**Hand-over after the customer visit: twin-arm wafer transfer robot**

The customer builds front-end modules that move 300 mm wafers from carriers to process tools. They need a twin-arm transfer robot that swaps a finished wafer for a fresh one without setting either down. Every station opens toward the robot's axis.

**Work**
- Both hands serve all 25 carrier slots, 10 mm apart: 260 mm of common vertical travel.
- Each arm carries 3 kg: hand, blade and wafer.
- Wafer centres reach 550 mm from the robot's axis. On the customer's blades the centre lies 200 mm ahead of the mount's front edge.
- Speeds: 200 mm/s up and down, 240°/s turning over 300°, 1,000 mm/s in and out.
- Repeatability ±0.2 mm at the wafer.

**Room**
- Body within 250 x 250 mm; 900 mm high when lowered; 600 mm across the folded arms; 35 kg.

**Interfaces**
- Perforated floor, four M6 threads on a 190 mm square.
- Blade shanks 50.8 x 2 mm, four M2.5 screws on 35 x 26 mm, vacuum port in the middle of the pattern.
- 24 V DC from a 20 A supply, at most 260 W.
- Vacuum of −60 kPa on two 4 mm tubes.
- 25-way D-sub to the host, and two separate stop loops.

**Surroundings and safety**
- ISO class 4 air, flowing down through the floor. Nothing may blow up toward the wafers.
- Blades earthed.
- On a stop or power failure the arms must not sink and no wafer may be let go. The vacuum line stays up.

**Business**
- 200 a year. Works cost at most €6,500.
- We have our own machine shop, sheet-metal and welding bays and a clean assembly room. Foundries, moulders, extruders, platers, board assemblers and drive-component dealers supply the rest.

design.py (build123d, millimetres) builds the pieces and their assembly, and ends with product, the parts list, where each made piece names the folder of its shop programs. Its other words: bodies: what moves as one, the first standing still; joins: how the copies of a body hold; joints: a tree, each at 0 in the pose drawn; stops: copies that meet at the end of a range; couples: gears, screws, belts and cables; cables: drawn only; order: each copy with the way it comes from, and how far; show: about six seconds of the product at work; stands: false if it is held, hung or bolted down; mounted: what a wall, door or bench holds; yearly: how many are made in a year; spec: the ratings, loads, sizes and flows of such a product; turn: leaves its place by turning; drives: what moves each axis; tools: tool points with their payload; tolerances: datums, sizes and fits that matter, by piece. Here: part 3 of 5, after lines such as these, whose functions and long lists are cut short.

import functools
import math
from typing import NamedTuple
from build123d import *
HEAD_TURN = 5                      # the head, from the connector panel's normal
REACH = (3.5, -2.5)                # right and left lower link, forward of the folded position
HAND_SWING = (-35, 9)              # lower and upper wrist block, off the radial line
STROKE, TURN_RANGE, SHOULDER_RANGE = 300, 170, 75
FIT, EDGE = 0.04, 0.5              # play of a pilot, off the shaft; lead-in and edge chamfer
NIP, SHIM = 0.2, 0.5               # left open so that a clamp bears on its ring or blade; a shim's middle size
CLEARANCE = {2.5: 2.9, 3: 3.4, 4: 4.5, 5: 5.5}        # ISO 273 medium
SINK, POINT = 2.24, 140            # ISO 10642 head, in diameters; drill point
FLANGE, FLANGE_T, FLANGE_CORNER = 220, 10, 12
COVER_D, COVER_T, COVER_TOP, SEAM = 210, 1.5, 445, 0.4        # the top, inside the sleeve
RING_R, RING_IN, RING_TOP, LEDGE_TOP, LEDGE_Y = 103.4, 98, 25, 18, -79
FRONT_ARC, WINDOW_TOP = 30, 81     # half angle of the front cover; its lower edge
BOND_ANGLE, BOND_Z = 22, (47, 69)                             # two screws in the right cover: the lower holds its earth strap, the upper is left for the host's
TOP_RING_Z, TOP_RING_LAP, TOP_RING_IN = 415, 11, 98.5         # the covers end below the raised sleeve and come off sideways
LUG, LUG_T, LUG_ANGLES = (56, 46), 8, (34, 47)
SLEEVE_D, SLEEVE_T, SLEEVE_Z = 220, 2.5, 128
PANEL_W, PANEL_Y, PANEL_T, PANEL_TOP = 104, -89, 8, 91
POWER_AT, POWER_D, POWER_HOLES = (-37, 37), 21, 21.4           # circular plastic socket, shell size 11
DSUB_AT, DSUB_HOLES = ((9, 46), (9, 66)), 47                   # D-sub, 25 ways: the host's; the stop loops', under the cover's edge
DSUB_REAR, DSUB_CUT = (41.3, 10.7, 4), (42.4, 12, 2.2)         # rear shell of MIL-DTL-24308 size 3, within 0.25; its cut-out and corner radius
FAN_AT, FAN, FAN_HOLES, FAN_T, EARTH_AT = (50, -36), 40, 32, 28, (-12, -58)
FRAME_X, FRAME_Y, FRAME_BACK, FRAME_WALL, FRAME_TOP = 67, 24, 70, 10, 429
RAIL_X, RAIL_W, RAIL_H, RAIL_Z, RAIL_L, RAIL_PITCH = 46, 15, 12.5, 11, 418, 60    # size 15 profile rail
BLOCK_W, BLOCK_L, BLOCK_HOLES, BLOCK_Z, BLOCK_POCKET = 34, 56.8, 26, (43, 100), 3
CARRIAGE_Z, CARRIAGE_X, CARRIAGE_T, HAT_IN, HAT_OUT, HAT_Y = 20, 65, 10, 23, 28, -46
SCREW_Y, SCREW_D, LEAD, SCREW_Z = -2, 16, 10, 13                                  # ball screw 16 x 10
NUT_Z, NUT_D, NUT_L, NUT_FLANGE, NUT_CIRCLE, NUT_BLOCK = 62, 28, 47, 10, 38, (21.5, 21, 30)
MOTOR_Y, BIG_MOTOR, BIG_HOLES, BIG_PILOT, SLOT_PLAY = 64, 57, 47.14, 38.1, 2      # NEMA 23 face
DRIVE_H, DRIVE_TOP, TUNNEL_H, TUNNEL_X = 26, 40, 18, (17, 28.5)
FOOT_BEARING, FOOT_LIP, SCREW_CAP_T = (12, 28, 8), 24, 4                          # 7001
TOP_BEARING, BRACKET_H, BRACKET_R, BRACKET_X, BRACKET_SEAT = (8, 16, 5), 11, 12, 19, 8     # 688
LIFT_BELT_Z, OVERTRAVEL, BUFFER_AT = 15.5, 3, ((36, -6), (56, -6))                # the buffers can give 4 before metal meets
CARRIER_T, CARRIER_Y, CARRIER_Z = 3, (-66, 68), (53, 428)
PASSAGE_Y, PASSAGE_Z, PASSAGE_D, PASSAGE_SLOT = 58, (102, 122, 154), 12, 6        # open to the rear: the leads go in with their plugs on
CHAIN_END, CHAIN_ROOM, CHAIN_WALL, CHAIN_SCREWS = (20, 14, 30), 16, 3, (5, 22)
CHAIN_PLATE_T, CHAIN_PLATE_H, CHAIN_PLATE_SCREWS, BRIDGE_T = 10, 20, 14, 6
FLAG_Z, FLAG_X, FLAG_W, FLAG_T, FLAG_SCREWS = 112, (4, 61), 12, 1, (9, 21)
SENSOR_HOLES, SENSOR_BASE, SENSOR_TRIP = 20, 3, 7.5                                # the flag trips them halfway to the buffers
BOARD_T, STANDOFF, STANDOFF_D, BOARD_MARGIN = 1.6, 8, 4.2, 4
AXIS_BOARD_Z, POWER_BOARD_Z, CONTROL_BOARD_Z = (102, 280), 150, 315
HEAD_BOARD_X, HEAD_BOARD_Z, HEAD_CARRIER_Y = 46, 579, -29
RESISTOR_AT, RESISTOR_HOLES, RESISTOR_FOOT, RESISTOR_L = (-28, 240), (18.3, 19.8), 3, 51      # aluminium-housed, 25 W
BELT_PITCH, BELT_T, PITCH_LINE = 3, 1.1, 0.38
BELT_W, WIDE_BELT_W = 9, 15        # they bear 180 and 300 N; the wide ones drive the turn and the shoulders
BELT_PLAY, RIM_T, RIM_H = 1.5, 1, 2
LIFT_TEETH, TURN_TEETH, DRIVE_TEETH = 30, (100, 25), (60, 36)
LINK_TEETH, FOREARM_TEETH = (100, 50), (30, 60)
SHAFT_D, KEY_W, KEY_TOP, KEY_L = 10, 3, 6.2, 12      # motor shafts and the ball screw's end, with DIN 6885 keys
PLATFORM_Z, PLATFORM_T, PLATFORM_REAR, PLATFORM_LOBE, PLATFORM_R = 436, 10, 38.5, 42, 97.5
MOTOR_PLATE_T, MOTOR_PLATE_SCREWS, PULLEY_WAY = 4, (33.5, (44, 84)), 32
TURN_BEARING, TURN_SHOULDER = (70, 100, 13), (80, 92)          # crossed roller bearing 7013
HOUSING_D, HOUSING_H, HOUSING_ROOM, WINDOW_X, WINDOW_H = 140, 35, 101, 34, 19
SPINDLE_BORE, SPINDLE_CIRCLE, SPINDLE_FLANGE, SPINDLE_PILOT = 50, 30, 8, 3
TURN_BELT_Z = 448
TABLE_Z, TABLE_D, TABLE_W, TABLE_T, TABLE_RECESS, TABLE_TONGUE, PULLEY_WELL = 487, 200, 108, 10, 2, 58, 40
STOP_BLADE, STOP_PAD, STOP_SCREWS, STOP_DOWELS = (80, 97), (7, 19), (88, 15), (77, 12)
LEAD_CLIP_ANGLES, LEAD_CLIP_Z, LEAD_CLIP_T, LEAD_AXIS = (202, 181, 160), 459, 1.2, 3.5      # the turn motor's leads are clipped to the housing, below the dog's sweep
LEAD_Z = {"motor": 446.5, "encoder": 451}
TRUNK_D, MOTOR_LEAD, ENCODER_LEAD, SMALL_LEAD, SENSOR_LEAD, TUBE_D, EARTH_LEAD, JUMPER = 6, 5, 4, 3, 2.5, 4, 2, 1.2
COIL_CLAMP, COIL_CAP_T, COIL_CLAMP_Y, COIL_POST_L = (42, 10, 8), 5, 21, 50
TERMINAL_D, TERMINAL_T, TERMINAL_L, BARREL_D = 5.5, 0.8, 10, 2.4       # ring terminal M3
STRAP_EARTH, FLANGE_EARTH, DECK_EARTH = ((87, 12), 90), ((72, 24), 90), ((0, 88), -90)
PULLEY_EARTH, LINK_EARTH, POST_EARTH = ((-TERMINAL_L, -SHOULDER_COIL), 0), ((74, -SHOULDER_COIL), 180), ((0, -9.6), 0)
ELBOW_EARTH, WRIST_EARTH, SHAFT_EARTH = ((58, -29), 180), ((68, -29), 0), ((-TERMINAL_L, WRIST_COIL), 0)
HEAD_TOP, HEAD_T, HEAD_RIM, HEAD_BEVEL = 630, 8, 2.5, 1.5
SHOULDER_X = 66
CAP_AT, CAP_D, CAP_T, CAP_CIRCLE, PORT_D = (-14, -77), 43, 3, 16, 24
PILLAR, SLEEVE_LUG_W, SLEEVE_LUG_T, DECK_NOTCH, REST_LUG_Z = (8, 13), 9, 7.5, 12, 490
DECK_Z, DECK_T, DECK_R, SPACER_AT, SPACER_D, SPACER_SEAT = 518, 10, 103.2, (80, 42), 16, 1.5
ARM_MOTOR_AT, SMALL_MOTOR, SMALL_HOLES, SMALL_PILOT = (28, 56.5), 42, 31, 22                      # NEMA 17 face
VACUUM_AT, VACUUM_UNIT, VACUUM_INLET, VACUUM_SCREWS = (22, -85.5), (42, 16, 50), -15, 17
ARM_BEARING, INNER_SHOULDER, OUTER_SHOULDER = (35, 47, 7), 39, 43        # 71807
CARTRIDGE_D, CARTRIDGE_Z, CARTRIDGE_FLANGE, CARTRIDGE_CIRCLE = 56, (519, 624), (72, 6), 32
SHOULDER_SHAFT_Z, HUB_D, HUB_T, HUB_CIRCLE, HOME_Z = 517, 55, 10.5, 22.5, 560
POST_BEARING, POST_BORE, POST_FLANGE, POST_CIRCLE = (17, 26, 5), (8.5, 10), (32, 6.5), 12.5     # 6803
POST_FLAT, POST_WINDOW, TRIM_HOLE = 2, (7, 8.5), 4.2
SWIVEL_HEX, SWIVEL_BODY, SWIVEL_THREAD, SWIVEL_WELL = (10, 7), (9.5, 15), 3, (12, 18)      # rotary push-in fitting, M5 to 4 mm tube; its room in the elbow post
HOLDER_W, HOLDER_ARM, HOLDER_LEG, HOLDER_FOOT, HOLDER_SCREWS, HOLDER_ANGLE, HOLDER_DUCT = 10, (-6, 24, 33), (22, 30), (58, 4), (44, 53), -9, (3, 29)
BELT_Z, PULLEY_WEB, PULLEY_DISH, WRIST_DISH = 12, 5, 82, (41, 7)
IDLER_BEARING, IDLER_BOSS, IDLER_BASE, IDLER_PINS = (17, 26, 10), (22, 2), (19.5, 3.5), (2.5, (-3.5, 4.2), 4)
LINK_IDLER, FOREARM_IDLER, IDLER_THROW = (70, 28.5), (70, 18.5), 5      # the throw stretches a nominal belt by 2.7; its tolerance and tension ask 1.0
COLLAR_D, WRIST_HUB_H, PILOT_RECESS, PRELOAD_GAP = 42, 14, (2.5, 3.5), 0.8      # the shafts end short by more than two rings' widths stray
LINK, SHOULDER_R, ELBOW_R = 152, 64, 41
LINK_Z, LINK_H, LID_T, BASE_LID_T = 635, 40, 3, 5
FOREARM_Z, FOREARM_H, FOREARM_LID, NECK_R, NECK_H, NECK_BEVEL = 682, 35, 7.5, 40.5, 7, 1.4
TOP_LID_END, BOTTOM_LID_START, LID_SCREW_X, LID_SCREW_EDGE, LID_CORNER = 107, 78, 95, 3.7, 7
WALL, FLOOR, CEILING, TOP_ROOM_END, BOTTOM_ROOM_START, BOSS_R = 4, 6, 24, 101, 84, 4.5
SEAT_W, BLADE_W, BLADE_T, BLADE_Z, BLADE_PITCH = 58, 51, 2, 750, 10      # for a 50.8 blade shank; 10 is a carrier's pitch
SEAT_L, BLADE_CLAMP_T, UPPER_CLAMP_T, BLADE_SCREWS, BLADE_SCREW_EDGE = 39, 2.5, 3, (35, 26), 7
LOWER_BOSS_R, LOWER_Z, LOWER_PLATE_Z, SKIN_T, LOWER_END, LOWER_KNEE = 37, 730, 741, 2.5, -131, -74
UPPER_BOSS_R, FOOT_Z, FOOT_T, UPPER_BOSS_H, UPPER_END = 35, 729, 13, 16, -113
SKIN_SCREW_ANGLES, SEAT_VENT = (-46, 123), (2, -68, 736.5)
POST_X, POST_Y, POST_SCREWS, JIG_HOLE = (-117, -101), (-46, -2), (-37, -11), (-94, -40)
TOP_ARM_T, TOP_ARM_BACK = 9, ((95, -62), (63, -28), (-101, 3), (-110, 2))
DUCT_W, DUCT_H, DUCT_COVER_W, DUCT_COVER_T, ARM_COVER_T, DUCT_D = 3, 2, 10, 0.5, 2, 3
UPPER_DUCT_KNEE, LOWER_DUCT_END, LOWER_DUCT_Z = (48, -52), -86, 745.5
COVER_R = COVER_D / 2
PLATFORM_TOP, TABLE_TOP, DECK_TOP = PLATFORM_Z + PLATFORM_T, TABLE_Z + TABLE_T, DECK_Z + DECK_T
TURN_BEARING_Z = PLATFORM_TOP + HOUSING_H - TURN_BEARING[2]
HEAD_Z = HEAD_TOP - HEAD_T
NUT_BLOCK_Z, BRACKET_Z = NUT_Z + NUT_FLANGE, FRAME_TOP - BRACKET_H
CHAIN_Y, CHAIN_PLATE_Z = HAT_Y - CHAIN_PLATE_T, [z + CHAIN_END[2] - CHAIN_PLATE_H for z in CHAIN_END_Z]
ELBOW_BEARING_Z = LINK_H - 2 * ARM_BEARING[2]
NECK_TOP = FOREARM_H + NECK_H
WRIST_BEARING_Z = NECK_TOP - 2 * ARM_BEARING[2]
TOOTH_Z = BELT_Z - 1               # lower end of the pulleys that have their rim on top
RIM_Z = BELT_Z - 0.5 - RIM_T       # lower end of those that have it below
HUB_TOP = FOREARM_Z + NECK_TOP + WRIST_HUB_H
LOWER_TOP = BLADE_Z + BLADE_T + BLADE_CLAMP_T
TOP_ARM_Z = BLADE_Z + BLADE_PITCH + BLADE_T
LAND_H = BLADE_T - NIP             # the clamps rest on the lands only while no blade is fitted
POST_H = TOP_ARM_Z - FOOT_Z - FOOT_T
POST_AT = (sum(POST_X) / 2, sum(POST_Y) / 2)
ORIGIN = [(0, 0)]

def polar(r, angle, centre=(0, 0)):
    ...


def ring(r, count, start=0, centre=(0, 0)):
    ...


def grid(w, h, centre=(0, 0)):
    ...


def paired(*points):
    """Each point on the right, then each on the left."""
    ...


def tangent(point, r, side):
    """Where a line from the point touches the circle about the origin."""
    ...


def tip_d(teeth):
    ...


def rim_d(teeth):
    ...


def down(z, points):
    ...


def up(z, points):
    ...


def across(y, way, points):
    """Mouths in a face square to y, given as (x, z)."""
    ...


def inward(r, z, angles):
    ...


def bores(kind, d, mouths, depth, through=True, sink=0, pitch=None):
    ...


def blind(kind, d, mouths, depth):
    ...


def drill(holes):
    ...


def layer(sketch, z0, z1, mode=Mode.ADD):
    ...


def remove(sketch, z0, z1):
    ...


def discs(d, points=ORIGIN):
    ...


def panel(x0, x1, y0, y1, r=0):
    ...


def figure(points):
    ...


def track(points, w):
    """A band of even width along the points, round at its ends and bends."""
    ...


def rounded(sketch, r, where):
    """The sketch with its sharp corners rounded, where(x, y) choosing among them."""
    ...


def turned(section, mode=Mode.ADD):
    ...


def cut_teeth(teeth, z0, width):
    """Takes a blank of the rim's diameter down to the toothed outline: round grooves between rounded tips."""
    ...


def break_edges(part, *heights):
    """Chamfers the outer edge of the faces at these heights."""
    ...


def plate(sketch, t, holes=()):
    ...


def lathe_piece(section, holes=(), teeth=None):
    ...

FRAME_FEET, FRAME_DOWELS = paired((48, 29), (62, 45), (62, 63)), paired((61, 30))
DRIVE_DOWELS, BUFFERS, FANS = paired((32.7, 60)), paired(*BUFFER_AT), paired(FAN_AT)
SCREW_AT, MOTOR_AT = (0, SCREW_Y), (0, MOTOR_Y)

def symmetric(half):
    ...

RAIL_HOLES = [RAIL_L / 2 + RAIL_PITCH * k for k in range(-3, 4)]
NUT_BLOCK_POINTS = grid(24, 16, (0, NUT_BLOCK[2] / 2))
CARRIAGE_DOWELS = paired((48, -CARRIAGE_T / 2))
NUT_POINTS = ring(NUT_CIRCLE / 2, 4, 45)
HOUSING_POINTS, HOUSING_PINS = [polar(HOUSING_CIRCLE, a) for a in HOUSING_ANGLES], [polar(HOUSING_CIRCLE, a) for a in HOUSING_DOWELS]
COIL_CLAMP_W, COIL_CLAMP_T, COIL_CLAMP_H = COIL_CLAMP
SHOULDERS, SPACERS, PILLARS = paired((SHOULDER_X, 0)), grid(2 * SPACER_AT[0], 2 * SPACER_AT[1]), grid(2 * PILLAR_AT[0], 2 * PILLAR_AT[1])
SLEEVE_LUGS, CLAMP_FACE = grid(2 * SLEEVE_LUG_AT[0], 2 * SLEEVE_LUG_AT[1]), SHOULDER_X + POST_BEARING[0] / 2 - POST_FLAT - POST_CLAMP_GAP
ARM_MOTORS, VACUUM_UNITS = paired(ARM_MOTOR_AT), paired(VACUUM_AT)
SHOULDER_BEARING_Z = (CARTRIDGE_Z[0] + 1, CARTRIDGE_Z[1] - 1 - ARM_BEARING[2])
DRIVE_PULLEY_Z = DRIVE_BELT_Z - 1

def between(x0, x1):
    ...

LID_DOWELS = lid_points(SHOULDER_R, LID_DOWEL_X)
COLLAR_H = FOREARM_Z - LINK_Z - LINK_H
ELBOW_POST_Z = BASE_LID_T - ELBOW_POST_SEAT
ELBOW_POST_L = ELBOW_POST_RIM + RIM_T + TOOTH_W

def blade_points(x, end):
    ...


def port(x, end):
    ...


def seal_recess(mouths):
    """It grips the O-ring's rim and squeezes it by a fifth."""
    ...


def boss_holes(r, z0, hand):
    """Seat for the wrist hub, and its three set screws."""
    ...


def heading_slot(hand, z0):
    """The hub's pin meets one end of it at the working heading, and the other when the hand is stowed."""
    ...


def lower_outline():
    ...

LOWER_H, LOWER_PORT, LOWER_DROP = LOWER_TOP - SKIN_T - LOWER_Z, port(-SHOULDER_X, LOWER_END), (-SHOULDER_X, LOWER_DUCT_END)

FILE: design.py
SKIN_POINTS = [polar(LOWER_BOSS_R - LID_SCREW_EDGE, a) for a in SKIN_SCREW_ANGLES]
LOWER_HOLES = [*boss_holes(LOWER_BOSS_R, LOWER_Z, 0), *blind("tapped", 2.5, down(LOWER_H, SKIN_POINTS), 6.5),
               *bores("plain", SEAT_VENT[0], inward(LOWER_BOSS_R, SEAT_VENT[2] - LOWER_Z, [SEAT_VENT[1]]), LOWER_BOSS_R - COLLAR_D / 2),      # for a leak test of the hub's seal
               *bores("tapped", 2.5, down(BLADE_Z - LOWER_Z, blade_points(-SHOULDER_X, LOWER_END)), BLADE_Z - LOWER_PLATE_Z),
               *bores("plain", DUCT_D, down(LOWER_H - DUCT_H, ORIGIN), LOWER_H - DUCT_H + LOWER_Z - HUB_TOP),
               *blind("plain", DUCT_D, down(LOWER_H - DUCT_H, [LOWER_DROP]), LOWER_H - DUCT_H + LOWER_Z - LOWER_DUCT_Z), *blind("plain", DUCT_D, down(BLADE_Z - LOWER_Z, [LOWER_PORT]), BLADE_Z - LOWER_DUCT_Z),
               *seal_recess(down(BLADE_Z - LOWER_Z, [LOWER_PORT])),
               *blind("plain", 4.2, across(LOWER_END, 1, [(-SHOULDER_X, LOWER_DUCT_Z - LOWER_Z)]), LOWER_DUCT_END - LOWER_END + 1),
               *blind("tapped", 5, across(LOWER_END, 1, [(-SHOULDER_X, LOWER_DUCT_Z - LOWER_Z)]), 7)]


def blade_slot(x, end):
    return panel(x - BLADE_W / 2, x + BLADE_W / 2, end - SEAT_L, end + SEAT_L, 2.2)


def make_lower_wrist_block():
    with BuildPart() as part:
        layer(lower_outline(), LOWER_PLATE_Z - LOWER_Z, LOWER_H)
        layer(discs(2 * LOWER_BOSS_R), 0, LOWER_PLATE_Z - LOWER_Z)
        remove(panel(-LINK, 0, -LINK, LOWER_END + SEAT_L), BLADE_Z + LAND_H - LOWER_Z, LOWER_H)
        remove(blade_slot(-SHOULDER_X, LOWER_END), BLADE_Z - LOWER_Z, LOWER_H)
        remove(track([(0, 0), LOWER_DROP], DUCT_W + 0.5), LOWER_H - DUCT_H, LOWER_H)
        heading_slot(0, LOWER_Z)
        drill(LOWER_HOLES)
    return part.part


SKIN_HOLES = bores("countersunk", 2.5, down(SKIN_T, SKIN_POINTS), SKIN_T)


def make_lower_wrist_skin():
    return plate(lower_outline() & panel(-LINK, LINK, LOWER_END + SEAT_L, LINK), SKIN_T, SKIN_HOLES)


CLAMP_POINTS = blade_points(0, 0)
LOWER_CLAMP_HOLES, UPPER_CLAMP_HOLES = bores("countersunk", 2.5, down(BLADE_CLAMP_T, CLAMP_POINTS), BLADE_CLAMP_T), bores("tapped", 2.5, down(UPPER_CLAMP_T, CLAMP_POINTS), UPPER_CLAMP_T)


def make_lower_blade_clamp():
    return plate(panel(-SEAT_W / 2, SEAT_W / 2, 0, SEAT_L - 0.3), BLADE_CLAMP_T, LOWER_CLAMP_HOLES)


def make_upper_blade_clamp():
    return plate(panel(-SEAT_W / 2, SEAT_W / 2, 0, SEAT_L - 0.3), UPPER_CLAMP_T, UPPER_CLAMP_HOLES)


POST_POINTS, UPPER_PORT = [(POST_AT[0], y) for y in POST_SCREWS], port(SHOULDER_X, UPPER_END)
FOOT_DUCT, TOP_DUCT = [(0, 0), POST_AT], [POST_AT, UPPER_DUCT_KNEE, UPPER_PORT]
FOOT_HOLES = [*boss_holes(UPPER_BOSS_R + 5, FOOT_Z, 1), *bores("tapped", 5, down(FOOT_T, POST_POINTS), FOOT_T), *bores("plain", 4, down(FOOT_T, [JIG_HOLE]), FOOT_T),
              *bores("plain", DUCT_D, down(FOOT_T - DUCT_COVER_T - DUCT_H, ORIGIN), FOOT_T - DUCT_COVER_T - DUCT_H + FOOT_Z - HUB_TOP)]


def make_bracket_foot():
    front, back = (POST_X[1], POST_Y[0]), (POST_X[1], POST_Y[1])
    with BuildPart() as part:
        layer(discs(2 * UPPER_BOSS_R) + figure([tangent(back, UPPER_BOSS_R, -1), back, (POST_X[0], POST_Y[1]), (POST_X[0], POST_Y[0]), front, tangent(front, UPPER_BOSS_R, 1)]), 0, FOOT_T)
        layer(discs(2 * UPPER_BOSS_R), FOOT_T, UPPER_BOSS_H)
        remove(track(FOOT_DUCT, DUCT_COVER_W), FOOT_T - DUCT_COVER_T, UPPER_BOSS_H)
        remove(track(FOOT_DUCT, DUCT_W + 0.5), FOOT_T - DUCT_COVER_T - DUCT_H, FOOT_T)
        heading_slot(1, FOOT_Z)
        drill(FOOT_HOLES)
    return part.part


def make_foot_duct_cover():
    return plate(track(FOOT_DUCT, DUCT_COVER_W - 0.4) - discs(DUCT_D, [POST_AT]), DUCT_COVER_T)


BRACKET_POST_HOLES = [*bores("clear", 5, down(POST_H, POST_POINTS), POST_H), *bores("plain", DUCT_D, down(POST_H, [POST_AT]), POST_H),
                      *seal_recess(down(POST_H, [POST_AT]) + up(0, [POST_AT]))]


def make_bracket_post():
    (x0, x1), (y0, y1) = POST_X, POST_Y
    return plate(figure([(x0, y0), (x1 - 2, y0), (x1, y0 + 2), (x1, y1 - 2), (x1 - 2, y1), (x0, y1)]), POST_H, BRACKET_POST_HOLES)


TOP_ARM_SCREWS = bores("clear", 5, down(TOP_ARM_T, POST_POINTS), TOP_ARM_T)
UPPER_BLADE_SCREWS = bores("countersunk", 2.5, down(TOP_ARM_T, blade_points(SHOULDER_X, UPPER_END)), TOP_ARM_T)
TOP_ARM_HOLES = [*TOP_ARM_SCREWS, *UPPER_BLADE_SCREWS, *bores("plain", 4, down(TOP_ARM_T, [JIG_HOLE]), TOP_ARM_T)]


def make_bracket_arm():
    inner, outer, seat = SHOULDER_X - SEAT_W / 2, SHOULDER_X + SEAT_W / 2, UPPER_END + SEAT_L
    outline = figure([(POST_X[0], POST_Y[0]), (POST_X[1], POST_Y[0]), (inner, seat), (inner, UPPER_END), (outer, UPPER_END), *TOP_ARM_BACK, (POST_X[0], POST_Y[1])])
    outline = rounded(rounded(outline, 2.2, lambda x, y: abs(x - inner) < 1 and y > UPPER_END + 1), 14, lambda x, y: (x, y) == TOP_ARM_BACK[1])
    with BuildPart() as part:
        layer(outline, 0, TOP_ARM_T)
        break_edges(part, TOP_ARM_T)
        for x in (inner, outer - (SEAT_W - BLADE_W) / 2):      # lands on both sides of the blade
            layer(panel(x, x + (SEAT_W - BLADE_W) / 2, UPPER_END, seat - 3), -LAND_H, 0)
        remove(track(TOP_DUCT, DUCT_COVER_W), 0, ARM_COVER_T)
        remove(track(TOP_DUCT, DUCT_W + 0.5), 0, ARM_COVER_T + DUCT_H)
        drill(TOP_ARM_HOLES)
    return part.part


ARM_COVER_HOLES = [*seal_recess(up(0, [UPPER_PORT])), *bores("plain", DUCT_D, up(0, [POST_AT, UPPER_PORT]), ARM_COVER_T)]


def make_arm_duct_cover():
    return plate(track(TOP_DUCT, DUCT_COVER_W - 0.4), ARM_COVER_T, ARM_COVER_HOLES)


# ================================================================ standard parts
KEY = {2.5: 2, 3: 2.5, 4: 3, 5: 4}                  # across the flats of a cap screw's socket
SMALL_KEY = {2.5: 1.5, 3: 2, 4: 2.5, 5: 3, 8: 4}
CAP_HEAD = {3: 5.5, 4: 7, 5: 8.5}
WASHER = {3: (7, 3.2, 0.5), 4: (9, 4.3, 0.8), 5: (10, 5.3, 1)}      # outside, bore, thickness


def hexagon(across_flats):
    return figure(ring(across_flats / math.sqrt(3), 6))


@functools.cache
def make_fastener(name):
    """A screw, nut, dowel, washer or standoff, by its name in the catalogue."""
    kind, size = name.split()
    d, length = (*(float(v) for v in size.lstrip("M").split("x")), 0)[:2]
    r, shank = d / 2, [(0, -length), (0.38 * d, -length), (d / 2, 0.12 * d - length)]
    with BuildPart() as part:
        if kind == "ISO4762":
            turned([*shank, (r, 0), (CAP_HEAD[d] / 2, 0), (CAP_HEAD[d] / 2, 0.9 * d), (0.45 * CAP_HEAD[d], d), (0, d)])
            remove(hexagon(KEY[d]), 0.45 * d, d)
        elif kind == "ISO7380":
            turned([*shank, (r, 0), (0.95 * d, 0), (0.95 * d, 0.08 * d), (0.86 * d, 0.22 * d), (0.45 * d, 0.55 * d), (0, 0.55 * d)])
            remove(hexagon(SMALL_KEY[d]), 0.15 * d, d)
        elif kind == "ISO10642":
            turned([*shank, (r, r - SINK * r), (SINK * r, 0), (0, 0)])
            remove(hexagon(SMALL_KEY[d]), -0.44 * d, 0)
        elif kind == "ISO4026":
            turned([*shank, (r, 0), (0, 0)])
            remove(hexagon(r), -0.45 * d, 0)
        elif kind == "ISO4032":
            layer(hexagon(CAP_HEAD[d]) - discs(d), 0, 0.8 * d)
        elif kind == "ISO2338":
            turned([(0, 0), (0.4 * d, 0), (r, 0.1 * d), (r, length - 0.1 * d), (0.4 * d, length), (0, length)])
        elif kind == "ISO7089":
            layer(discs(WASHER[d][0]) - discs(WASHER[d][1]), 0, WASHER[d][2])
        elif kind == "STANDOFF":
            layer(discs(STANDOFF_D) - discs(d), 0, length)
        else:
            Torus((d + length) / 2, length / 2)
    return part.part


LOW_HEAD, LOW_HEAD_L = (6, 0.8), 6


def make_low_head_screw():
    with BuildPart() as part:
        turned([(0, -LOW_HEAD_L), (1.15, -LOW_HEAD_L), (1.5, 0.35 - LOW_HEAD_L), (1.5, 0), (LOW_HEAD[0] / 2, 0), (LOW_HEAD[0] / 2, LOW_HEAD[1]), (0, LOW_HEAD[1])])
        remove(hexagon(1.5), -0.7, LOW_HEAD[1])
    return part.part


CONE_SCREW_L, CONE_TIP = 10, 0.5


def make_cone_screw():
    with BuildPart() as part:
        turned([(0, -CONE_SCREW_L), (CONE_TIP, -CONE_SCREW_L), (2, 2 - CONE_TIP - CONE_SCREW_L), (2, 0), (0, 0)])
        remove(hexagon(2), -2, 0)
    return part.part


DIAMOND_PIN, LID_PIN, DIAMOND_PLAY = (4, 16), (3, 10), 0.03      # diameter and length; play of the head


def make_diamond_pin(d, length):
    """The mate of a round dowel: its shank is pressed in, and its head is relieved along x, down to two lands."""
    shank, head = length / 2 - 0.5, (d - DIAMOND_PLAY) / 2
    with BuildPart() as part:
        turned([(0, 0), (0.4 * d, 0), (d / 2, 0.1 * d), (d / 2, shank), (head, shank), (head, length - 0.1 * d), (0.4 * d, length), (0, length)])
        remove(discs(2 * d) - figure([(0.4 * d, 0), (0, 0.7 * d), (-0.4 * d, 0), (0, -0.7 * d)]), shank, length)
    return part.part


def bearing_split(size):
    return round(size[0] + 0.42 * (size[1] - size[0]), 1) if size != TURN_BEARING else sum(size[:2]) / 2


@functools.cache
def make_bearing(size, which):
    """The inner or outer ring of a bearing (bore, outside, width)."""
    bore, outside, width = size
    split = bearing_split(size) if size in (ARM_BEARING, FOOT_BEARING, TURN_BEARING) else bore + 0.32 * (outside - bore)
    d0, d1 = {"inner": (bore, split), "outer": (split + 0.1, outside)}[which]
    return lathe_piece([(d0 / 2 + 0.3, 0), (d1 / 2 - 0.3, 0), (d1 / 2, 0.3), (d1 / 2, width - 0.3), (d1 / 2 - 0.3, width), (d0 / 2 + 0.3, width), (d0 / 2, width - 0.3), (d0 / 2, 0.3)])


def belt_loop(wheels, offset):
    """Spans and arcs round the wheels (centre, radius; an idler's radius is negative), anticlockwise, this far out from the toothed side."""
    radii = [r + offset - BELT_T * (r < 0) for _, r in wheels]
    normals = [math.degrees(math.atan2(b[1] - a[1], b[0] - a[0]) - math.acos((ra - rb) / math.dist(a, b)))
               for (a, _), (b, _), ra, rb in zip(wheels, wheels[1:] + wheels[:1], radii, radii[1:] + radii[:1])]
    edges = []
    for k, ((centre, _), r) in enumerate(zip(wheels, radii)):
        start, end, following = normals[k - 1], normals[k], (k + 1) % len(wheels)
        middle = start + ((end - start) % 360 if r > 0 else -((start - end) % 360)) / 2
        edges += [Edge.make_three_point_arc(*(polar(r, a, centre) for a in (start, middle, end))), Edge.make_line(polar(r, end, centre), polar(radii[following], end, wheels[following][0]))]
    return Wire(edges)


def wheels(teeth, distance, idler=None):
    return [((0, 0), tip_d(teeth[0]) / 2), ((distance, 0), tip_d(teeth[1]) / 2), *([(idler, -IDLER_BEARING[1] / 2)] if idler else [])]


DRIVE_CENTRES = math.dist(ARM_MOTOR_AT, SHOULDERS[0])
BELTS = {"Lift belt": wheels((LIFT_TEETH, LIFT_TEETH), MOTOR_Y - SCREW_Y), "Turn belt": wheels(TURN_TEETH, MOTOR_Y), "Drive belt": wheels(DRIVE_TEETH, DRIVE_CENTRES),
         "Link belt": wheels(LINK_TEETH, LINK, LINK_IDLER), "Forearm belt": wheels(FOREARM_TEETH, LINK, FOREARM_IDLER)}


def belt_w(name):
    return WIDE_BELT_W if name.startswith(("Turn", "Drive", "Arm")) else BELT_W


def belt_name(name):
    return f"timing belt {BELT_PITCH * round(belt_loop(BELTS[name], PITCH_LINE).length / BELT_PITCH)}-3GT-{belt_w(name)}, corded polyurethane"


def make_belt(name):
    return plate(Face(belt_loop(BELTS[name], BELT_T), [belt_loop(BELTS[name], 0)]), belt_w(name))


MOTOR_PULLEYS = {"Lift pulley": LIFT_TEETH, "Turn motor pulley": TURN_TEETH[1], "Arm motor pulley": DRIVE_TEETH[1]}
PULLEY_DROP = RIM_T + BELT_PLAY / 2


def pulley_rims(name):
    """An arm motor's pulley has only its lower flange, so that it drops out of the belt; the drive pulley's rim guides that from above."""
    return 1 if name.startswith("Arm") else 2


def set_screw_z(name):
    """In an arm motor's pulley it sits high: a key reaches it over the slack belt."""
    return PULLEY_DROP + (belt_w(name) - 2.5 if name.startswith("Arm") else belt_w(name) / 2)


def pulley_thread(name):
    r = tip_d(MOTOR_PULLEYS[name]) / 2
    return bores("tapped", 4, inward(r, set_screw_z(name), [0]), r - KEY_TOP - 0.2)


def make_motor_pulley(name):
    width = belt_w(name) + BELT_PLAY
    with BuildPart() as part:
        layer(discs(rim_d(MOTOR_PULLEYS[name])) - discs(SHAFT_D) - panel(0, KEY_TOP + 0.2, -KEY_W / 2, KEY_W / 2), 0, width + pulley_rims(name) * RIM_T)
        cut_teeth(MOTOR_PULLEYS[name], RIM_T, width)
        drill(pulley_thread(name))
    return part.part


def keyed_shaft(z0, z1):
    layer(discs(SHAFT_D), z0, z1)
    layer(panel(0, KEY_TOP, -KEY_W / 2, KEY_W / 2), z0 + 1, z0 + 1 + KEY_L)


class Motor(NamedTuple):
    """A stepper motor that stands on z = 0 with its shaft down; lengths of gearbox, stator, brake and encoder."""
    face: float
    holes: float
    screw: float
    pilot: float
    shaft: float
    gearbox: float
    stator: float
    brake: float
    encoder: float

    @property
    def back(self):
        return self.gearbox + self.stator

    @property
    def sockets(self):
        """Heights of the plugs of winding, brake and encoder."""
        return self.back - 10, self.back + self.brake / 2, self.back + self.brake + self.encoder / 2


LIFT_MOTOR = Motor(BIG_MOTOR, BIG_HOLES, 4, BIG_PILOT, 23, 0, 76, 32, 20)
TURN_MOTOR = Motor(BIG_MOTOR, BIG_HOLES, 4, BIG_PILOT, 29, 45, 56, 0, 20)
ARM_MOTOR = Motor(SMALL_MOTOR, SMALL_HOLES, 3, SMALL_PILOT, 25, 28, 48, 0, 16)
PLUG = 6                           # how far a motor's plug stands out


def motor_square(motor):
    h, c = motor.face / 2, motor.face / 14
    return figure(symmetric([(h - c, -h), (h, c - h), (h, h - c), (h - c, h)]))


def motor_threads(motor):
    return blind("tapped", motor.screw, up(0, grid(motor.holes, motor.holes)), 2.5 * motor.screw)


def motor_face(motor):
    layer(discs(motor.pilot), -1.6, 0)
    drill(motor_threads(motor))


def plug(motor, z):
    layer(panel(motor.face / 2 - 3, motor.face / 2 + PLUG, -7, 7), z - 4, z + 4)


def make_stator(motor):
    with BuildPart() as part:
        layer(motor_square(motor), motor.gearbox, motor.back)
        plug(motor, motor.sockets[0])
        if not motor.gearbox:
            motor_face(motor)
        remove(discs(0.6 * motor.face), motor.gearbox + 10, motor.back - 10)
        remove(discs(SHAFT_D + 0.1), motor.gearbox - 2, motor.back)
    return part.part


def make_rotor(motor):
    with BuildPart() as part:
        layer(discs(0.6 * motor.face - 0.4), motor.gearbox + 10.1, motor.back - 10.1)
        end = motor.back + motor.brake + motor.encoder / 2
        if motor.gearbox:          # its end carries the sun wheel or the wave generator
            layer(discs(SHAFT_D), motor.gearbox - 4, end)
            layer(discs(0.45 * motor.face), motor.gearbox / 2, motor.gearbox - 4)
        else:
            keyed_shaft(-motor.shaft, end)
    return part.part


def make_gearbox_housing(motor):
    with BuildPart() as part:
        layer(motor_square(motor), 0, motor.gearbox)
        motor_face(motor)
        remove(discs(0.72 * motor.face), 8, motor.gearbox - 2)
        remove(discs(SHAFT_D + 0.1), -2, motor.gearbox)
    return part.part


def make_gearbox_output(motor):
    """The shaft with its key, and its planet carrier or flexspline."""
    with BuildPart() as part:
        keyed_shaft(-motor.shaft, 9)
        layer(discs(0.72 * motor.face - 0.2), 8.1, motor.gearbox - 2.1)
        remove(discs(0.45 * motor.face + 0.2), motor.gearbox / 2 - 0.2, motor.gearbox)
    return part.part


def make_brake(motor):
    with BuildPart() as part:
        layer(discs(motor.face - 2) - discs(SHAFT_D + 0.1), motor.back, motor.back + motor.brake)
        plug(motor, motor.sockets[1])
    return part.part

def make_encoder(motor):
    z = motor.back + motor.brake
    with BuildPart() as part:
        layer(motor_square(motor), z, z + motor.encoder)
        plug(motor, motor.sockets[2])
        remove(discs(SHAFT_D + 0.1), z, z + motor.encoder / 2 + 1)
    return part.part


def rail_section(play=0):
    w, waist = RAIL_W / 2 + play, RAIL_W / 2 - 2 + play
    return figure(symmetric([(w, 0), (w, -4), (waist, -6), (waist, -8), (w, -10), (w, -RAIL_H - play)]))


RAIL_SCREWS = bores("counterbored", 4, across(-RAIL_H, 1, [(0, z) for z in RAIL_HOLES]), RAIL_H, sink=5.3)
BLOCK_THREADS = blind("tapped", 4, across(-FRAME_Y, 1, grid(BLOCK_HOLES, BLOCK_HOLES, (0, BLOCK_L / 2))), 7.5)


def make_rail():
    return plate(rail_section(), RAIL_L, RAIL_SCREWS)


def make_guide_block():
    return plate(panel(-BLOCK_W / 2, BLOCK_W / 2, -FRAME_Y, -4.5, 1) - rail_section(0.05), BLOCK_L, BLOCK_THREADS)


FOOT_BEARING_Z, SCREW_END = FLANGE_T + DRIVE_TOP - 2 * FOOT_BEARING[2], BRACKET_Z + BRACKET_SEAT
LOCK_NUT_H = 7


def make_screw_key():
    with BuildPart() as part:
        with BuildSketch(Plane.YZ.offset(KEY_TOP - KEY_W)):
            with Locations((0, 1 + KEY_L / 2)):
                SlotOverall(KEY_L, KEY_W, rotation=90)
        extrude(amount=KEY_W)
    return part.part


def make_ball_screw():
    key = make_screw_key()
    with BuildPart() as part:
        for d, z0, z1 in ((SHAFT_D, SCREW_Z, FOOT_BEARING_Z - LOCK_NUT_H - 0.5), (FOOT_BEARING[0], FOOT_BEARING_Z - LOCK_NUT_H - 0.5, FLANGE_T + DRIVE_TOP), (SCREW_D, FLANGE_T + DRIVE_TOP, BRACKET_Z),
                          (SHAFT_D, BRACKET_Z, SCREW_END - TOP_BEARING[2]), (TOP_BEARING[0], SCREW_END - TOP_BEARING[2], SCREW_END + 1)):
            layer(discs(d), z0 - SCREW_Z, z1 - SCREW_Z)
        add(key, mode=Mode.SUBTRACT)
    return part.part


NUT_SCREWS = bores("counterbored", 5, up(0, NUT_POINTS), NUT_FLANGE, sink=5.5)


def make_ball_nut():
    with BuildPart() as part:
        layer(discs(NUT_CIRCLE + 11) & between(-20, 20), 0, NUT_FLANGE)
        layer(discs(NUT_D - FIT), NUT_FLANGE, NUT_L)
        remove(discs(SCREW_D + 0.1), 0, NUT_L)
        drill(NUT_SCREWS)
    return part.part


def make_lock_nut():
    with BuildPart() as part:
        layer(hexagon(17), 0, LOCK_NUT_H - 1.5)
        layer(discs(16.5), LOCK_NUT_H - 1.5, LOCK_NUT_H)
        remove(discs(FOOT_BEARING[0]), 0, LOCK_NUT_H)
    return part.part


def make_nut_shim():
    return plate(panel(-NUT_BLOCK[0], NUT_BLOCK[0], 0, NUT_BLOCK[2]) - discs(CLEARANCE[5], NUT_BLOCK_POINTS), SHIM)


def make_turn_buffer():
    return plate(panel(*STOP_BLADE, -STOP_PAD[0] / 2, STOP_PAD[0] / 2), STOP_PAD[1])


def make_buffer(d, h, stud):
    with BuildPart() as part:
        layer(discs(d), 0, h)
        layer(discs(stud), -8, 0)
    return part.part


TOP_BUFFER_H, LIFT_BUFFER_H = BRACKET_Z - NUT_Z - NUT_L - STROKE - OVERTRAVEL, CARRIAGE_Z - FLANGE_T - OVERTRAVEL
SPRING_WASHER_T = 1.2


def make_ring(outside, bore, h):
    return plate(discs(outside) - discs(bore), h)


SENSOR_SCREWS = bores("clear", 3, down(SENSOR_BASE, paired((SENSOR_HOLES / 2, 0))), SENSOR_BASE)


def make_slot_sensor():
    with BuildPart() as part:
        layer(panel(-13, 13, -3.5, 3.5), 0, SENSOR_BASE)
        layer(panel(-7, 7, -3.5, 3.5), SENSOR_BASE, 12)
        remove(between(-4, 4), 4, 12)
        drill(SENSOR_SCREWS)
    return part.part


HOME_GAP, HOME_L = 0.6, 28


def make_home_sensor():
    with BuildPart() as part:
        layer(discs(8), 0, HOME_L)
        layer(hexagon(12), (CARTRIDGE_D - FIT - ARM_BEARING[0]) / 2 - HOME_GAP, (CARTRIDGE_D - ARM_BEARING[0]) / 2 - HOME_GAP + 4)
    return part.part


FAN_SCREWS = bores("clear", 3, down(FAN_T, grid(FAN_HOLES, FAN_HOLES)), FAN_T)


def make_fan():
    with BuildPart() as part:
        layer(panel(-FAN / 2, FAN / 2, -FAN / 2, FAN / 2, 3) - discs(FAN - 2), 0, FAN_T)
        layer(discs(20), 2, FAN_T - 2)
        for x, y in ring(FAN / 2 - 1.5, 7):
            layer(track([(0, 0), (x, y)], 2), 4, FAN_T - 4)
        drill(FAN_SCREWS)
    return part.part


SOCKET_FLANGE, SOCKET_BACK = 2.5, 18
SOCKET_SCREWS = bores("clear", 3, down(SOCKET_FLANGE, grid(POWER_HOLES, POWER_HOLES)), SOCKET_FLANGE)


def make_power_socket():
    with BuildPart() as part:
        layer(panel(-14.3, 14.3, -14.3, 14.3, 3), 0, SOCKET_FLANGE)
        layer(discs(POWER_D - 0.4), -SOCKET_BACK, 13)
        layer(discs(POWER_D + 1), 8, 17)
        remove(discs(15), 6, 17)
        layer(discs(1.6, ring(4, 4)), 6, 14)
        drill(SOCKET_SCREWS)
    return part.part


DSUB_FLANGE, DSUB_BACK, JACK_H = 1, 12, 4.8


def make_signal_socket():
    shell = lambda w, h: rounded(figure(symmetric([(w / 2 - 1.4, -h / 2), (w / 2, h / 2)])), 2.2, lambda x, y: True)
    with BuildPart() as part:
        layer(panel(-26.5, 26.5, -6.25, 6.25, 1) - discs(3.2, paired((DSUB_HOLES / 2, 0))), 0, DSUB_FLANGE)
        layer(shell(39.6, 9), -DSUB_BACK, 7)
        layer(panel(-DSUB_REAR[0] / 2, DSUB_REAR[0] / 2, -DSUB_REAR[1] / 2, DSUB_REAR[1] / 2, 1.5), -DSUB_REAR[2], 0)      # the rear shell's envelope
        remove(shell(38.4, 7.8), 1.5, 7)
        layer(discs(1, [(2.77 * (k - 6), 1.42) for k in range(13)] + [(2.77 * (k - 5.5), -1.42) for k in range(12)]), 1.5, 6.5)
    return part.part


def make_jack_screw():
    with BuildPart() as part:
        layer(hexagon(4.75) - discs(2.4), 0.5, JACK_H)
        layer(hexagon(4.75), 0, 0.5)
        layer(discs(3), -6, 0)
    return part.part


UNION_BACK = 16


def make_union():
    with BuildPart() as part:
        layer(hexagon(11), 0, 5)
        layer(discs(8), -UNION_BACK, 15)
        layer(discs(9.5), 5, 11)
        remove(discs(4), -UNION_BACK, 15)
    return part.part


BARB_L = 10


def make_barb():
    with BuildPart() as part:
        layer(discs(5), 0, 4)
        layer(hexagon(7), -3, 0)
        layer(discs(3.2), -BARB_L, -3)
        remove(discs(1.8), -BARB_L, 4)
    return part.part


SWIVEL_L = SWIVEL_HEX[1] + SWIVEL_BODY[1]


def make_swivel():
    with BuildPart() as part:
        layer(discs(5), 0, SWIVEL_THREAD)
        layer(hexagon(SWIVEL_HEX[0]), -SWIVEL_HEX[1], 0)
        layer(discs(SWIVEL_BODY[0]), -SWIVEL_L, -SWIVEL_HEX[1])
        remove(discs(TUBE_D), -SWIVEL_L, -SWIVEL_HEX[1] - 2)
        remove(discs(2), -SWIVEL_L, SWIVEL_THREAD)
    return part.part


VALVE_TOP, PORT_L = VACUUM_UNIT[2] - 8, 5
VACUUM_THREADS = blind("tapped", 3, up(0, paired((VACUUM_SCREWS, 0))), 8)


def make_vacuum_unit():
    w, t, h = VACUUM_UNIT
    with BuildPart() as part:
        layer(panel(-w / 2, w / 2, -t / 2, t / 2, 1), 0, 0.45 * h)      # manifold and filter
        layer(panel(-w / 2, -1, 1 - t / 2, t / 2 - 1, 1), 0.45 * h, VALVE_TOP)      # valve
        layer(panel(1, w / 2, -t / 2, t / 2, 1), 0.45 * h, h)           # vacuum switch
        for x, z in ((VACUUM_INLET, VALVE_TOP), (0, -PORT_L)):          # push-in ports: the supply's above, the hand's below
            layer(discs(8, [(x, 0)]) - discs(TUBE_D, [(x, 0)]), z, z + PORT_L)
        drill(VACUUM_THREADS)
    return part.part


def make_bush(bore, outside, length, flange, flange_t=1):
    """A flanged bush, its flange standing on z = 0; it is a little larger than its hole."""
    with BuildPart() as part:
        layer(discs(outside + FIT), -length, 0)
        layer(discs(flange), 0, flange_t)
        remove(discs(bore), -length, flange_t)
    return part.part


def make_grommet():
    with BuildPart() as part:
        add(make_bush(PASSAGE_D - 2, PASSAGE_D, CARRIER_T + FRAME_WALL, PASSAGE_D + 4))
        remove(panel(-PASSAGE_D, 0, -0.1, 0.1), -CARRIER_T - FRAME_WALL, 1)
    return part.part


CHAIN_END_SCREWS = bores("countersunk", 3, across(-CHAIN_WALL, 1, paired(CHAIN_SCREWS)), CHAIN_WALL)


def make_chain_end():
    """The chain's last link, with the tongue to which the leads are tied."""
    w, link, length = CHAIN_END
    with BuildPart() as part:
        layer(panel(-w / 2, w / 2, -CHAIN_ROOM - 2 * CHAIN_WALL, 0) - panel(-CHAIN_ROOM / 2, CHAIN_ROOM / 2, -CHAIN_ROOM - CHAIN_WALL, -CHAIN_WALL), 0, link)
        layer(panel(-w / 2, w / 2, -CHAIN_WALL, 0), link, length)
        drill(CHAIN_END_SCREWS)
    return part.part


CLIP, CLIP_AXIS = 8, 3


def make_tube_clip():
    with BuildPart() as part:
        layer(panel(-CLIP / 2, CLIP / 2, -CLIP / 2, CLIP / 2, 1), 0, CLIP_AXIS - TUBE_D / 2)
        with BuildSketch(Plane.YZ):
            add(discs(TUBE_D + 1.6, [(0, CLIP_AXIS)]) - discs(TUBE_D, [(0, CLIP_AXIS)]) - panel(-1.5, 1.5, CLIP_AXIS, CLIP))
        extrude(amount=2, both=True)
    return part.part


LEAD_CLIP_SCREW = bores("clear", 3, down(LEAD_CLIP_T, ORIGIN), LEAD_CLIP_T)


def make_lead_clip():
    motor, encoder = ((LEAD_Z[name] - LEAD_CLIP_Z, LEAD_AXIS) for name in ("motor", "encoder"))
    with BuildPart() as part:
        with BuildSketch(Plane.YZ):
            add([panel(encoder[0], CLIP / 2, 0, LEAD_CLIP_T), track([motor, encoder], 2 * LEAD_AXIS - 0.2)])
            add([discs(MOTOR_LEAD, [motor]), discs(ENCODER_LEAD + 0.1, [encoder])], mode=Mode.SUBTRACT)
        extrude(amount=CLIP / 2, both=True)
        drill(LEAD_CLIP_SCREW)
    return part.part


COIL_POST_STUD = 6
COIL_POST_THREAD = blind("tapped", 3, down(COIL_POST_L, ORIGIN), 8)


def make_coil_post():
    with BuildPart() as part:
        layer(hexagon(5.5), 0, COIL_POST_L)
        layer(discs(3), -COIL_POST_STUD, 0)
        drill(COIL_POST_THREAD)
    return part.part


def make_terminal():
    with BuildPart() as part:
        layer(discs(TERMINAL_D) + panel(0, TERMINAL_L / 2 + 1, -BARREL_D / 3, BARREL_D / 3) - discs(3.2), 0, TERMINAL_T)
        extrude(Plane.YZ.offset(TERMINAL_L / 2) * discs(BARREL_D - 0.1, [(0, BARREL_D / 2)]), amount=TERMINAL_L / 2)
    return part.part


RESISTOR_SCREWS, RESISTOR_AXIS = bores("clear", 3, down(RESISTOR_FOOT, grid(*RESISTOR_HOLES)[::3]), RESISTOR_FOOT), 7.7


def make_braking_resistor():
    with BuildPart() as part:
        layer(panel(-13.6, 13.6, -7, 7), 0, 14.8)
        layer(panel(4.6, 13.6, 0, 14) + panel(-13.6, -4.6, -14, 0), 0, RESISTOR_FOOT)
        layer(panel(-RESISTOR_L / 2, RESISTOR_L / 2, -1, 1), RESISTOR_AXIS - 1, RESISTOR_AXIS + 1)
        drill(RESISTOR_SCREWS)
    return part.part


# ================================================================ where everything stands
def lift(z):
    return Pos(0, 0, z)


def facing(at, way):
    """A place whose -z points along the way, as a screw's shank does."""
    return Plane(at, z_dir=-Vector(way)).location


def seated(places, holes, proud=0):
    """The place of a screw in each of these holes, in each copy of their piece."""
    return [place * facing(Vector(h.at) + Vector(h.way) * (h.sink - proud), h.way) for place in (places if isinstance(places, list) else [places]) for h in holes]


def each(places, *offsets):
    return [place * offset for place in places for offset in offsets]


def pin_pair(points, z):
    """The places of a round dowel and of its diamond pin, which is relieved along the line between them."""
    (x0, y0), (x1, y1) = points
    return Pos(x0, y0, z), Pos(x1, y1, z) * Rot(0, 0, math.degrees(math.atan2(y1 - y0, x1 - x0)))


FLIP = Rot(180, 0, 0)
FRAME_PAIR, DRIVE_PAIR, LID_PAIR = pin_pair(FRAME_DOWELS, 2), pin_pair(DRIVE_DOWELS, 2), pin_pair(LID_DOWELS, 0.5)
PLATFORM_PAIR, HOUSING_PAIR = pin_pair(CARRIAGE_DOWELS, PLATFORM_Z - 7.5), pin_pair(HOUSING_PINS, PLATFORM_Z + 2)
HEAD = Rot(0, 0, HEAD_TURN)
SHOULDER = [HEAD * Rot(0, 0, turn) * Pos(SHOULDER_X, 0) for turn in (0, 180)]      # right, left; +x points outward
SWEEP = (-REACH[0], REACH[1])
LINKS = [place * Rot(0, 0, a) * lift(LINK_Z) for place, a in zip(SHOULDER, SWEEP)]
FOREARMS = [place * Pos(LINK, 0, FOREARM_Z - LINK_Z) * Rot(0, 0, 180 - 2 * a) for place, a in zip(LINKS, SWEEP)]
ELBOWS, WRISTS = each(LINKS, Pos(LINK, 0)), each(FOREARMS, Pos(LINK, 0))
HUBS = [Pos(place.position.X, place.position.Y) * HEAD for place in WRISTS]
LOWER_HAND, UPPER_HAND = (place * Rot(0, 0, a) for place, a in zip(HUBS, HAND_SWING))
FORWARD = lambda x, y, z: Plane((x, y, z), x_dir=(1, 0, 0), z_dir=(0, -1, 0)).location
ON_PANEL = lambda x, z: FORWARD(x, PANEL_Y, z)
RIGHT_SIDE, LEFT_SIDE = (Plane((side * FRAME_X, 0, 0), x_dir=(0, side, 0), z_dir=(side, 0, 0)).location for side in (1, -1))
HEAD_SIDE = HEAD * FORWARD(0, HEAD_CARRIER_Y, HEAD_BOARD_Z)
STOP_POST, STOP_DOG = Rot(0, 0, -90) * lift(PLATFORM_TOP), HEAD * Rot(0, 0, 90) * lift(TABLE_Z) * FLIP
SCREW, TURN_MOTOR_Z = Pos(*SCREW_AT), PLATFORM_Z - MOTOR_PLATE_T
LIFT_DRIVE, TURN_DRIVE = Pos(*MOTOR_AT, FLANGE_T + DRIVE_H), Pos(*MOTOR_AT, TURN_MOTOR_Z) * Rot(0, 180, 0)
ARM_DRIVES = [HEAD * Pos(x, y, DECK_TOP) * Rot(0, 0, -90) for x, y in ARM_MOTORS]
IDLERS = [*each(LINKS, Pos(*LINK_IDLER, FLOOR + IDLER_BOSS[1])), *each(FOREARMS, Pos(*FOREARM_IDLER, FLOOR + IDLER_BOSS[1]))]
HOLDERS, WRIST_SHAFTS = each(FOREARMS, lift(FLOOR) * Rot(0, 0, HOLDER_ANGLE)), [place * lift(FOREARM_Z + TOOTH_Z) * Rot(0, 0, a) for place, a in zip(HUBS, (180, 0))]
COIL_Z = (PLATFORM_Z, DECK_TOP + COIL_POST_L)
COIL_CLAMPS = [Pos(0, -COIL_CLAMP_Y, COIL_Z[0] - COIL_CLAMP_H), HEAD * Pos(0, COIL_CLAMP_Y, COIL_Z[1] + COIL_CLAMP_H) * FLIP]
outward = lambda r, z, angle: Plane((*polar(r, angle), z), x_dir=(*polar(1, angle + 90), 0), z_dir=(*polar(1, angle), 0)).location
IN_COVER = [outward(COVER_R - COVER_T - 0.05, z, BOND_ANGLE) * FLIP for z in BOND_Z]
pair = lambda z: (lift(z), lift(z + ARM_BEARING[2]))
earth = lambda place, z, at, angle: place * Pos(*at, z) * Rot(0, 0, angle)
EARTHS = {"strap": earth(Location(), FLANGE_T, *STRAP_EARTH), "flange": earth(Location(), FLANGE_T, *FLANGE_EARTH), "deck": earth(HEAD, DECK_TOP, *DECK_EARTH)}
for _k in (0, 1):
    EARTHS |= {("pulley", _k): earth(SHOULDER[_k], LINK_Z + RIM_Z + PULLEY_WEB, *PULLEY_EARTH), ("link", _k): earth(LINKS[_k], FLOOR, *LINK_EARTH),
               ("post", _k): earth(ELBOWS[_k], ELBOW_POST_Z + ELBOW_POST_L, *POST_EARTH), ("elbow", _k): earth(FOREARMS[_k], FLOOR, *ELBOW_EARTH),
               ("wrist", _k): earth(FOREARMS[_k], FLOOR, *WRIST_EARTH), ("shaft", _k): earth(WRIST_SHAFTS[_k], WRIST_DISH[1], *SHAFT_EARTH) * FLIP}

AT = {
    "Base flange": [Location()], "Belt hatch": [Location()], "Connector panel": [lift(LEDGE_TOP)], "Right cover": [lift(FLANGE_T)], "Left cover": [lift(FLANGE_T)], "Front cover": [lift(WINDOW_TOP)],
    "Top ring": [lift(TOP_RING_Z)], "Ring lug": [lift(FRAME_TOP), lift(FRAME_TOP + LUG_T) * Rot(0, 180, 0)],
    "Frame": [lift(FLANGE_T)], "Carriage": [lift(CARRIAGE_Z)], "Lift drive block": [lift(FLANGE_T)], "Screw cap": [SCREW * lift(FLANGE_T + DRIVE_TOP)],
    "Screw bracket": [SCREW * lift(BRACKET_Z)], "Nut housing": [SCREW * lift(NUT_BLOCK_Z)], "Lift flag": [FORWARD(0, HAT_Y, FLAG_Z)],
    "Right carrier": [RIGHT_SIDE], "Left carrier": [LEFT_SIDE], "Head carrier": [HEAD_SIDE], "Cable bridge": [FORWARD(0, CHAIN_Y + BRIDGE_T, CHAIN_PLATE_Z[0])], "Chain plate": [FORWARD(0, HAT_Y, CHAIN_PLATE_Z[1])],
    "Axis board": [RIGHT_SIDE * Pos(0, z, STANDOFF) for z in AXIS_BOARD_Z], "Head board": [HEAD_SIDE * Rot(0, 0, a) * Pos(-HEAD_BOARD_X, 0, STANDOFF) for a in (180, 0)],
    "Power board": [LEFT_SIDE * Pos(0, POWER_BOARD_Z, STANDOFF)], "Control board": [LEFT_SIDE * Pos(0, CONTROL_BOARD_Z, STANDOFF)],
    "Turn motor plate": [lift(TURN_MOTOR_Z)], "Stop post": [STOP_POST], "Stop dog": [STOP_DOG],
    "Lift platform": [lift(PLATFORM_Z)], "Turn housing": [lift(PLATFORM_TOP)], "Turn bearing ring": [lift(PLATFORM_TOP + HOUSING_H)],
    "Turn spindle": [HEAD * lift(TURN_BEARING_Z - SPINDLE_PILOT)], "Turn pulley": [HEAD * lift(TURN_BELT_Z - 1)], "Turntable": [HEAD * lift(TABLE_Z)],
    "Deck spacer": [HEAD * Pos(x, y, TABLE_TOP - SPACER_SEAT) for x, y in SPACERS], "Deck": [HEAD * lift(DECK_Z)], "Pillar": [HEAD * Pos(x, y, DECK_TOP) for x, y in PILLARS],
    "Head cover": [HEAD * lift(HEAD_Z)], "Sleeve": [HEAD * lift(SLEEVE_Z)], "Service cap": [HEAD * Pos(*CAP_AT, HEAD_TOP)], "Coil clamp": COIL_CLAMPS, "Coil clamp cap": COIL_CLAMPS,
    **{name: [HEAD * Rot(0, 0, math.degrees(math.atan2(y, x))) * lift(z) for x, y in SLEEVE_LUGS] for name, z in (("Sleeve lug", HEAD_Z - SLEEVE_LUG_T), ("Rest lug", REST_LUG_Z))},
    "Shoulder housing": each(SHOULDER, lift(CARTRIDGE_Z[0])), "Shoulder shaft": each(LINKS, lift(SHOULDER_SHAFT_Z - LINK_Z)), "Drive pulley": each(LINKS, lift(DRIVE_PULLEY_Z - LINK_Z)),
    "Shoulder post": each(SHOULDER, lift(TABLE_Z)), "Shoulder pulley": each(SHOULDER, lift(LINK_Z + RIM_Z)),
    "Post clamp": each(SHOULDER, Plane((POST_BEARING[0] / 2 - POST_FLAT, 0, TABLE_Z + TABLE_T / 2), x_dir=(0, 1, 0), z_dir=(1, 0, 0)).location),
    "Lower link": LINKS, "Link top lid": each(LINKS, lift(LINK_H - LID_T)), "Link bottom lid": LINKS,
    "Forearm": FOREARMS, "Forearm lid": each(FOREARMS, lift(FOREARM_H)), "Forearm bottom lid": FOREARMS,
    "Elbow shaft": each(FOREARMS, lift(LINK_Z + TOOTH_Z - FOREARM_Z)), "Elbow collar": each(FOREARMS, lift(-COLLAR_H)), "Elbow post": each(ELBOWS, lift(ELBOW_POST_Z)),
    "Bearing cap": each(ELBOWS, lift(LINK_H)) + each(WRISTS, lift(NECK_TOP)), "Idler eccentric": IDLERS, "Swivel holder": HOLDERS,
    "Wrist shaft": WRIST_SHAFTS, "Wrist hub": each(HUBS, lift(FOREARM_Z + NECK_TOP)),
    "Lower wrist block": [LOWER_HAND * lift(LOWER_Z)], "Lower wrist skin": [LOWER_HAND * lift(LOWER_TOP - SKIN_T)], "Lower blade clamp": [LOWER_HAND * Pos(-SHOULDER_X, LOWER_END, BLADE_Z + LAND_H)],
    "Bracket foot": [UPPER_HAND * lift(FOOT_Z)], "Foot duct cover": [UPPER_HAND * lift(FOOT_Z + FOOT_T - DUCT_COVER_T)], "Bracket post": [UPPER_HAND * lift(FOOT_Z + FOOT_T)],
    "Bracket arm": [UPPER_HAND * lift(TOP_ARM_Z)], "Arm duct cover": [UPPER_HAND * lift(TOP_ARM_Z)], "Upper blade clamp": [UPPER_HAND * Pos(SHOULDER_X, UPPER_END, TOP_ARM_Z - LAND_H - UPPER_CLAMP_T)],

    "Rail": [Pos(x, FRAME_Y, RAIL_Z) for x in (RAIL_X, -RAIL_X)], "Guide block": [Pos(x, FRAME_Y, z - BLOCK_L / 2) for x in (RAIL_X, -RAIL_X) for z in BLOCK_Z],
    "Ball screw": [SCREW * lift(SCREW_Z) * Rot(0, 0, -90)], "Ball nut": [SCREW * lift(NUT_Z)], "Lock nut": [SCREW * lift(FOOT_BEARING_Z - LOCK_NUT_H)],
    "Foot bearing": [SCREW * lift(FOOT_BEARING_Z + k * FOOT_BEARING[2]) for k in (0, 1)], "Top bearing": [SCREW * lift(SCREW_END - TOP_BEARING[2])], "Turn bearing": [lift(TURN_BEARING_Z)],
    "Shoulder bearing": each(SHOULDER, *map(lift, SHOULDER_BEARING_Z)), "Elbow bearing": each(ELBOWS, *pair(ELBOW_BEARING_Z)), "Wrist bearing": each(WRISTS, *pair(WRIST_BEARING_Z)),
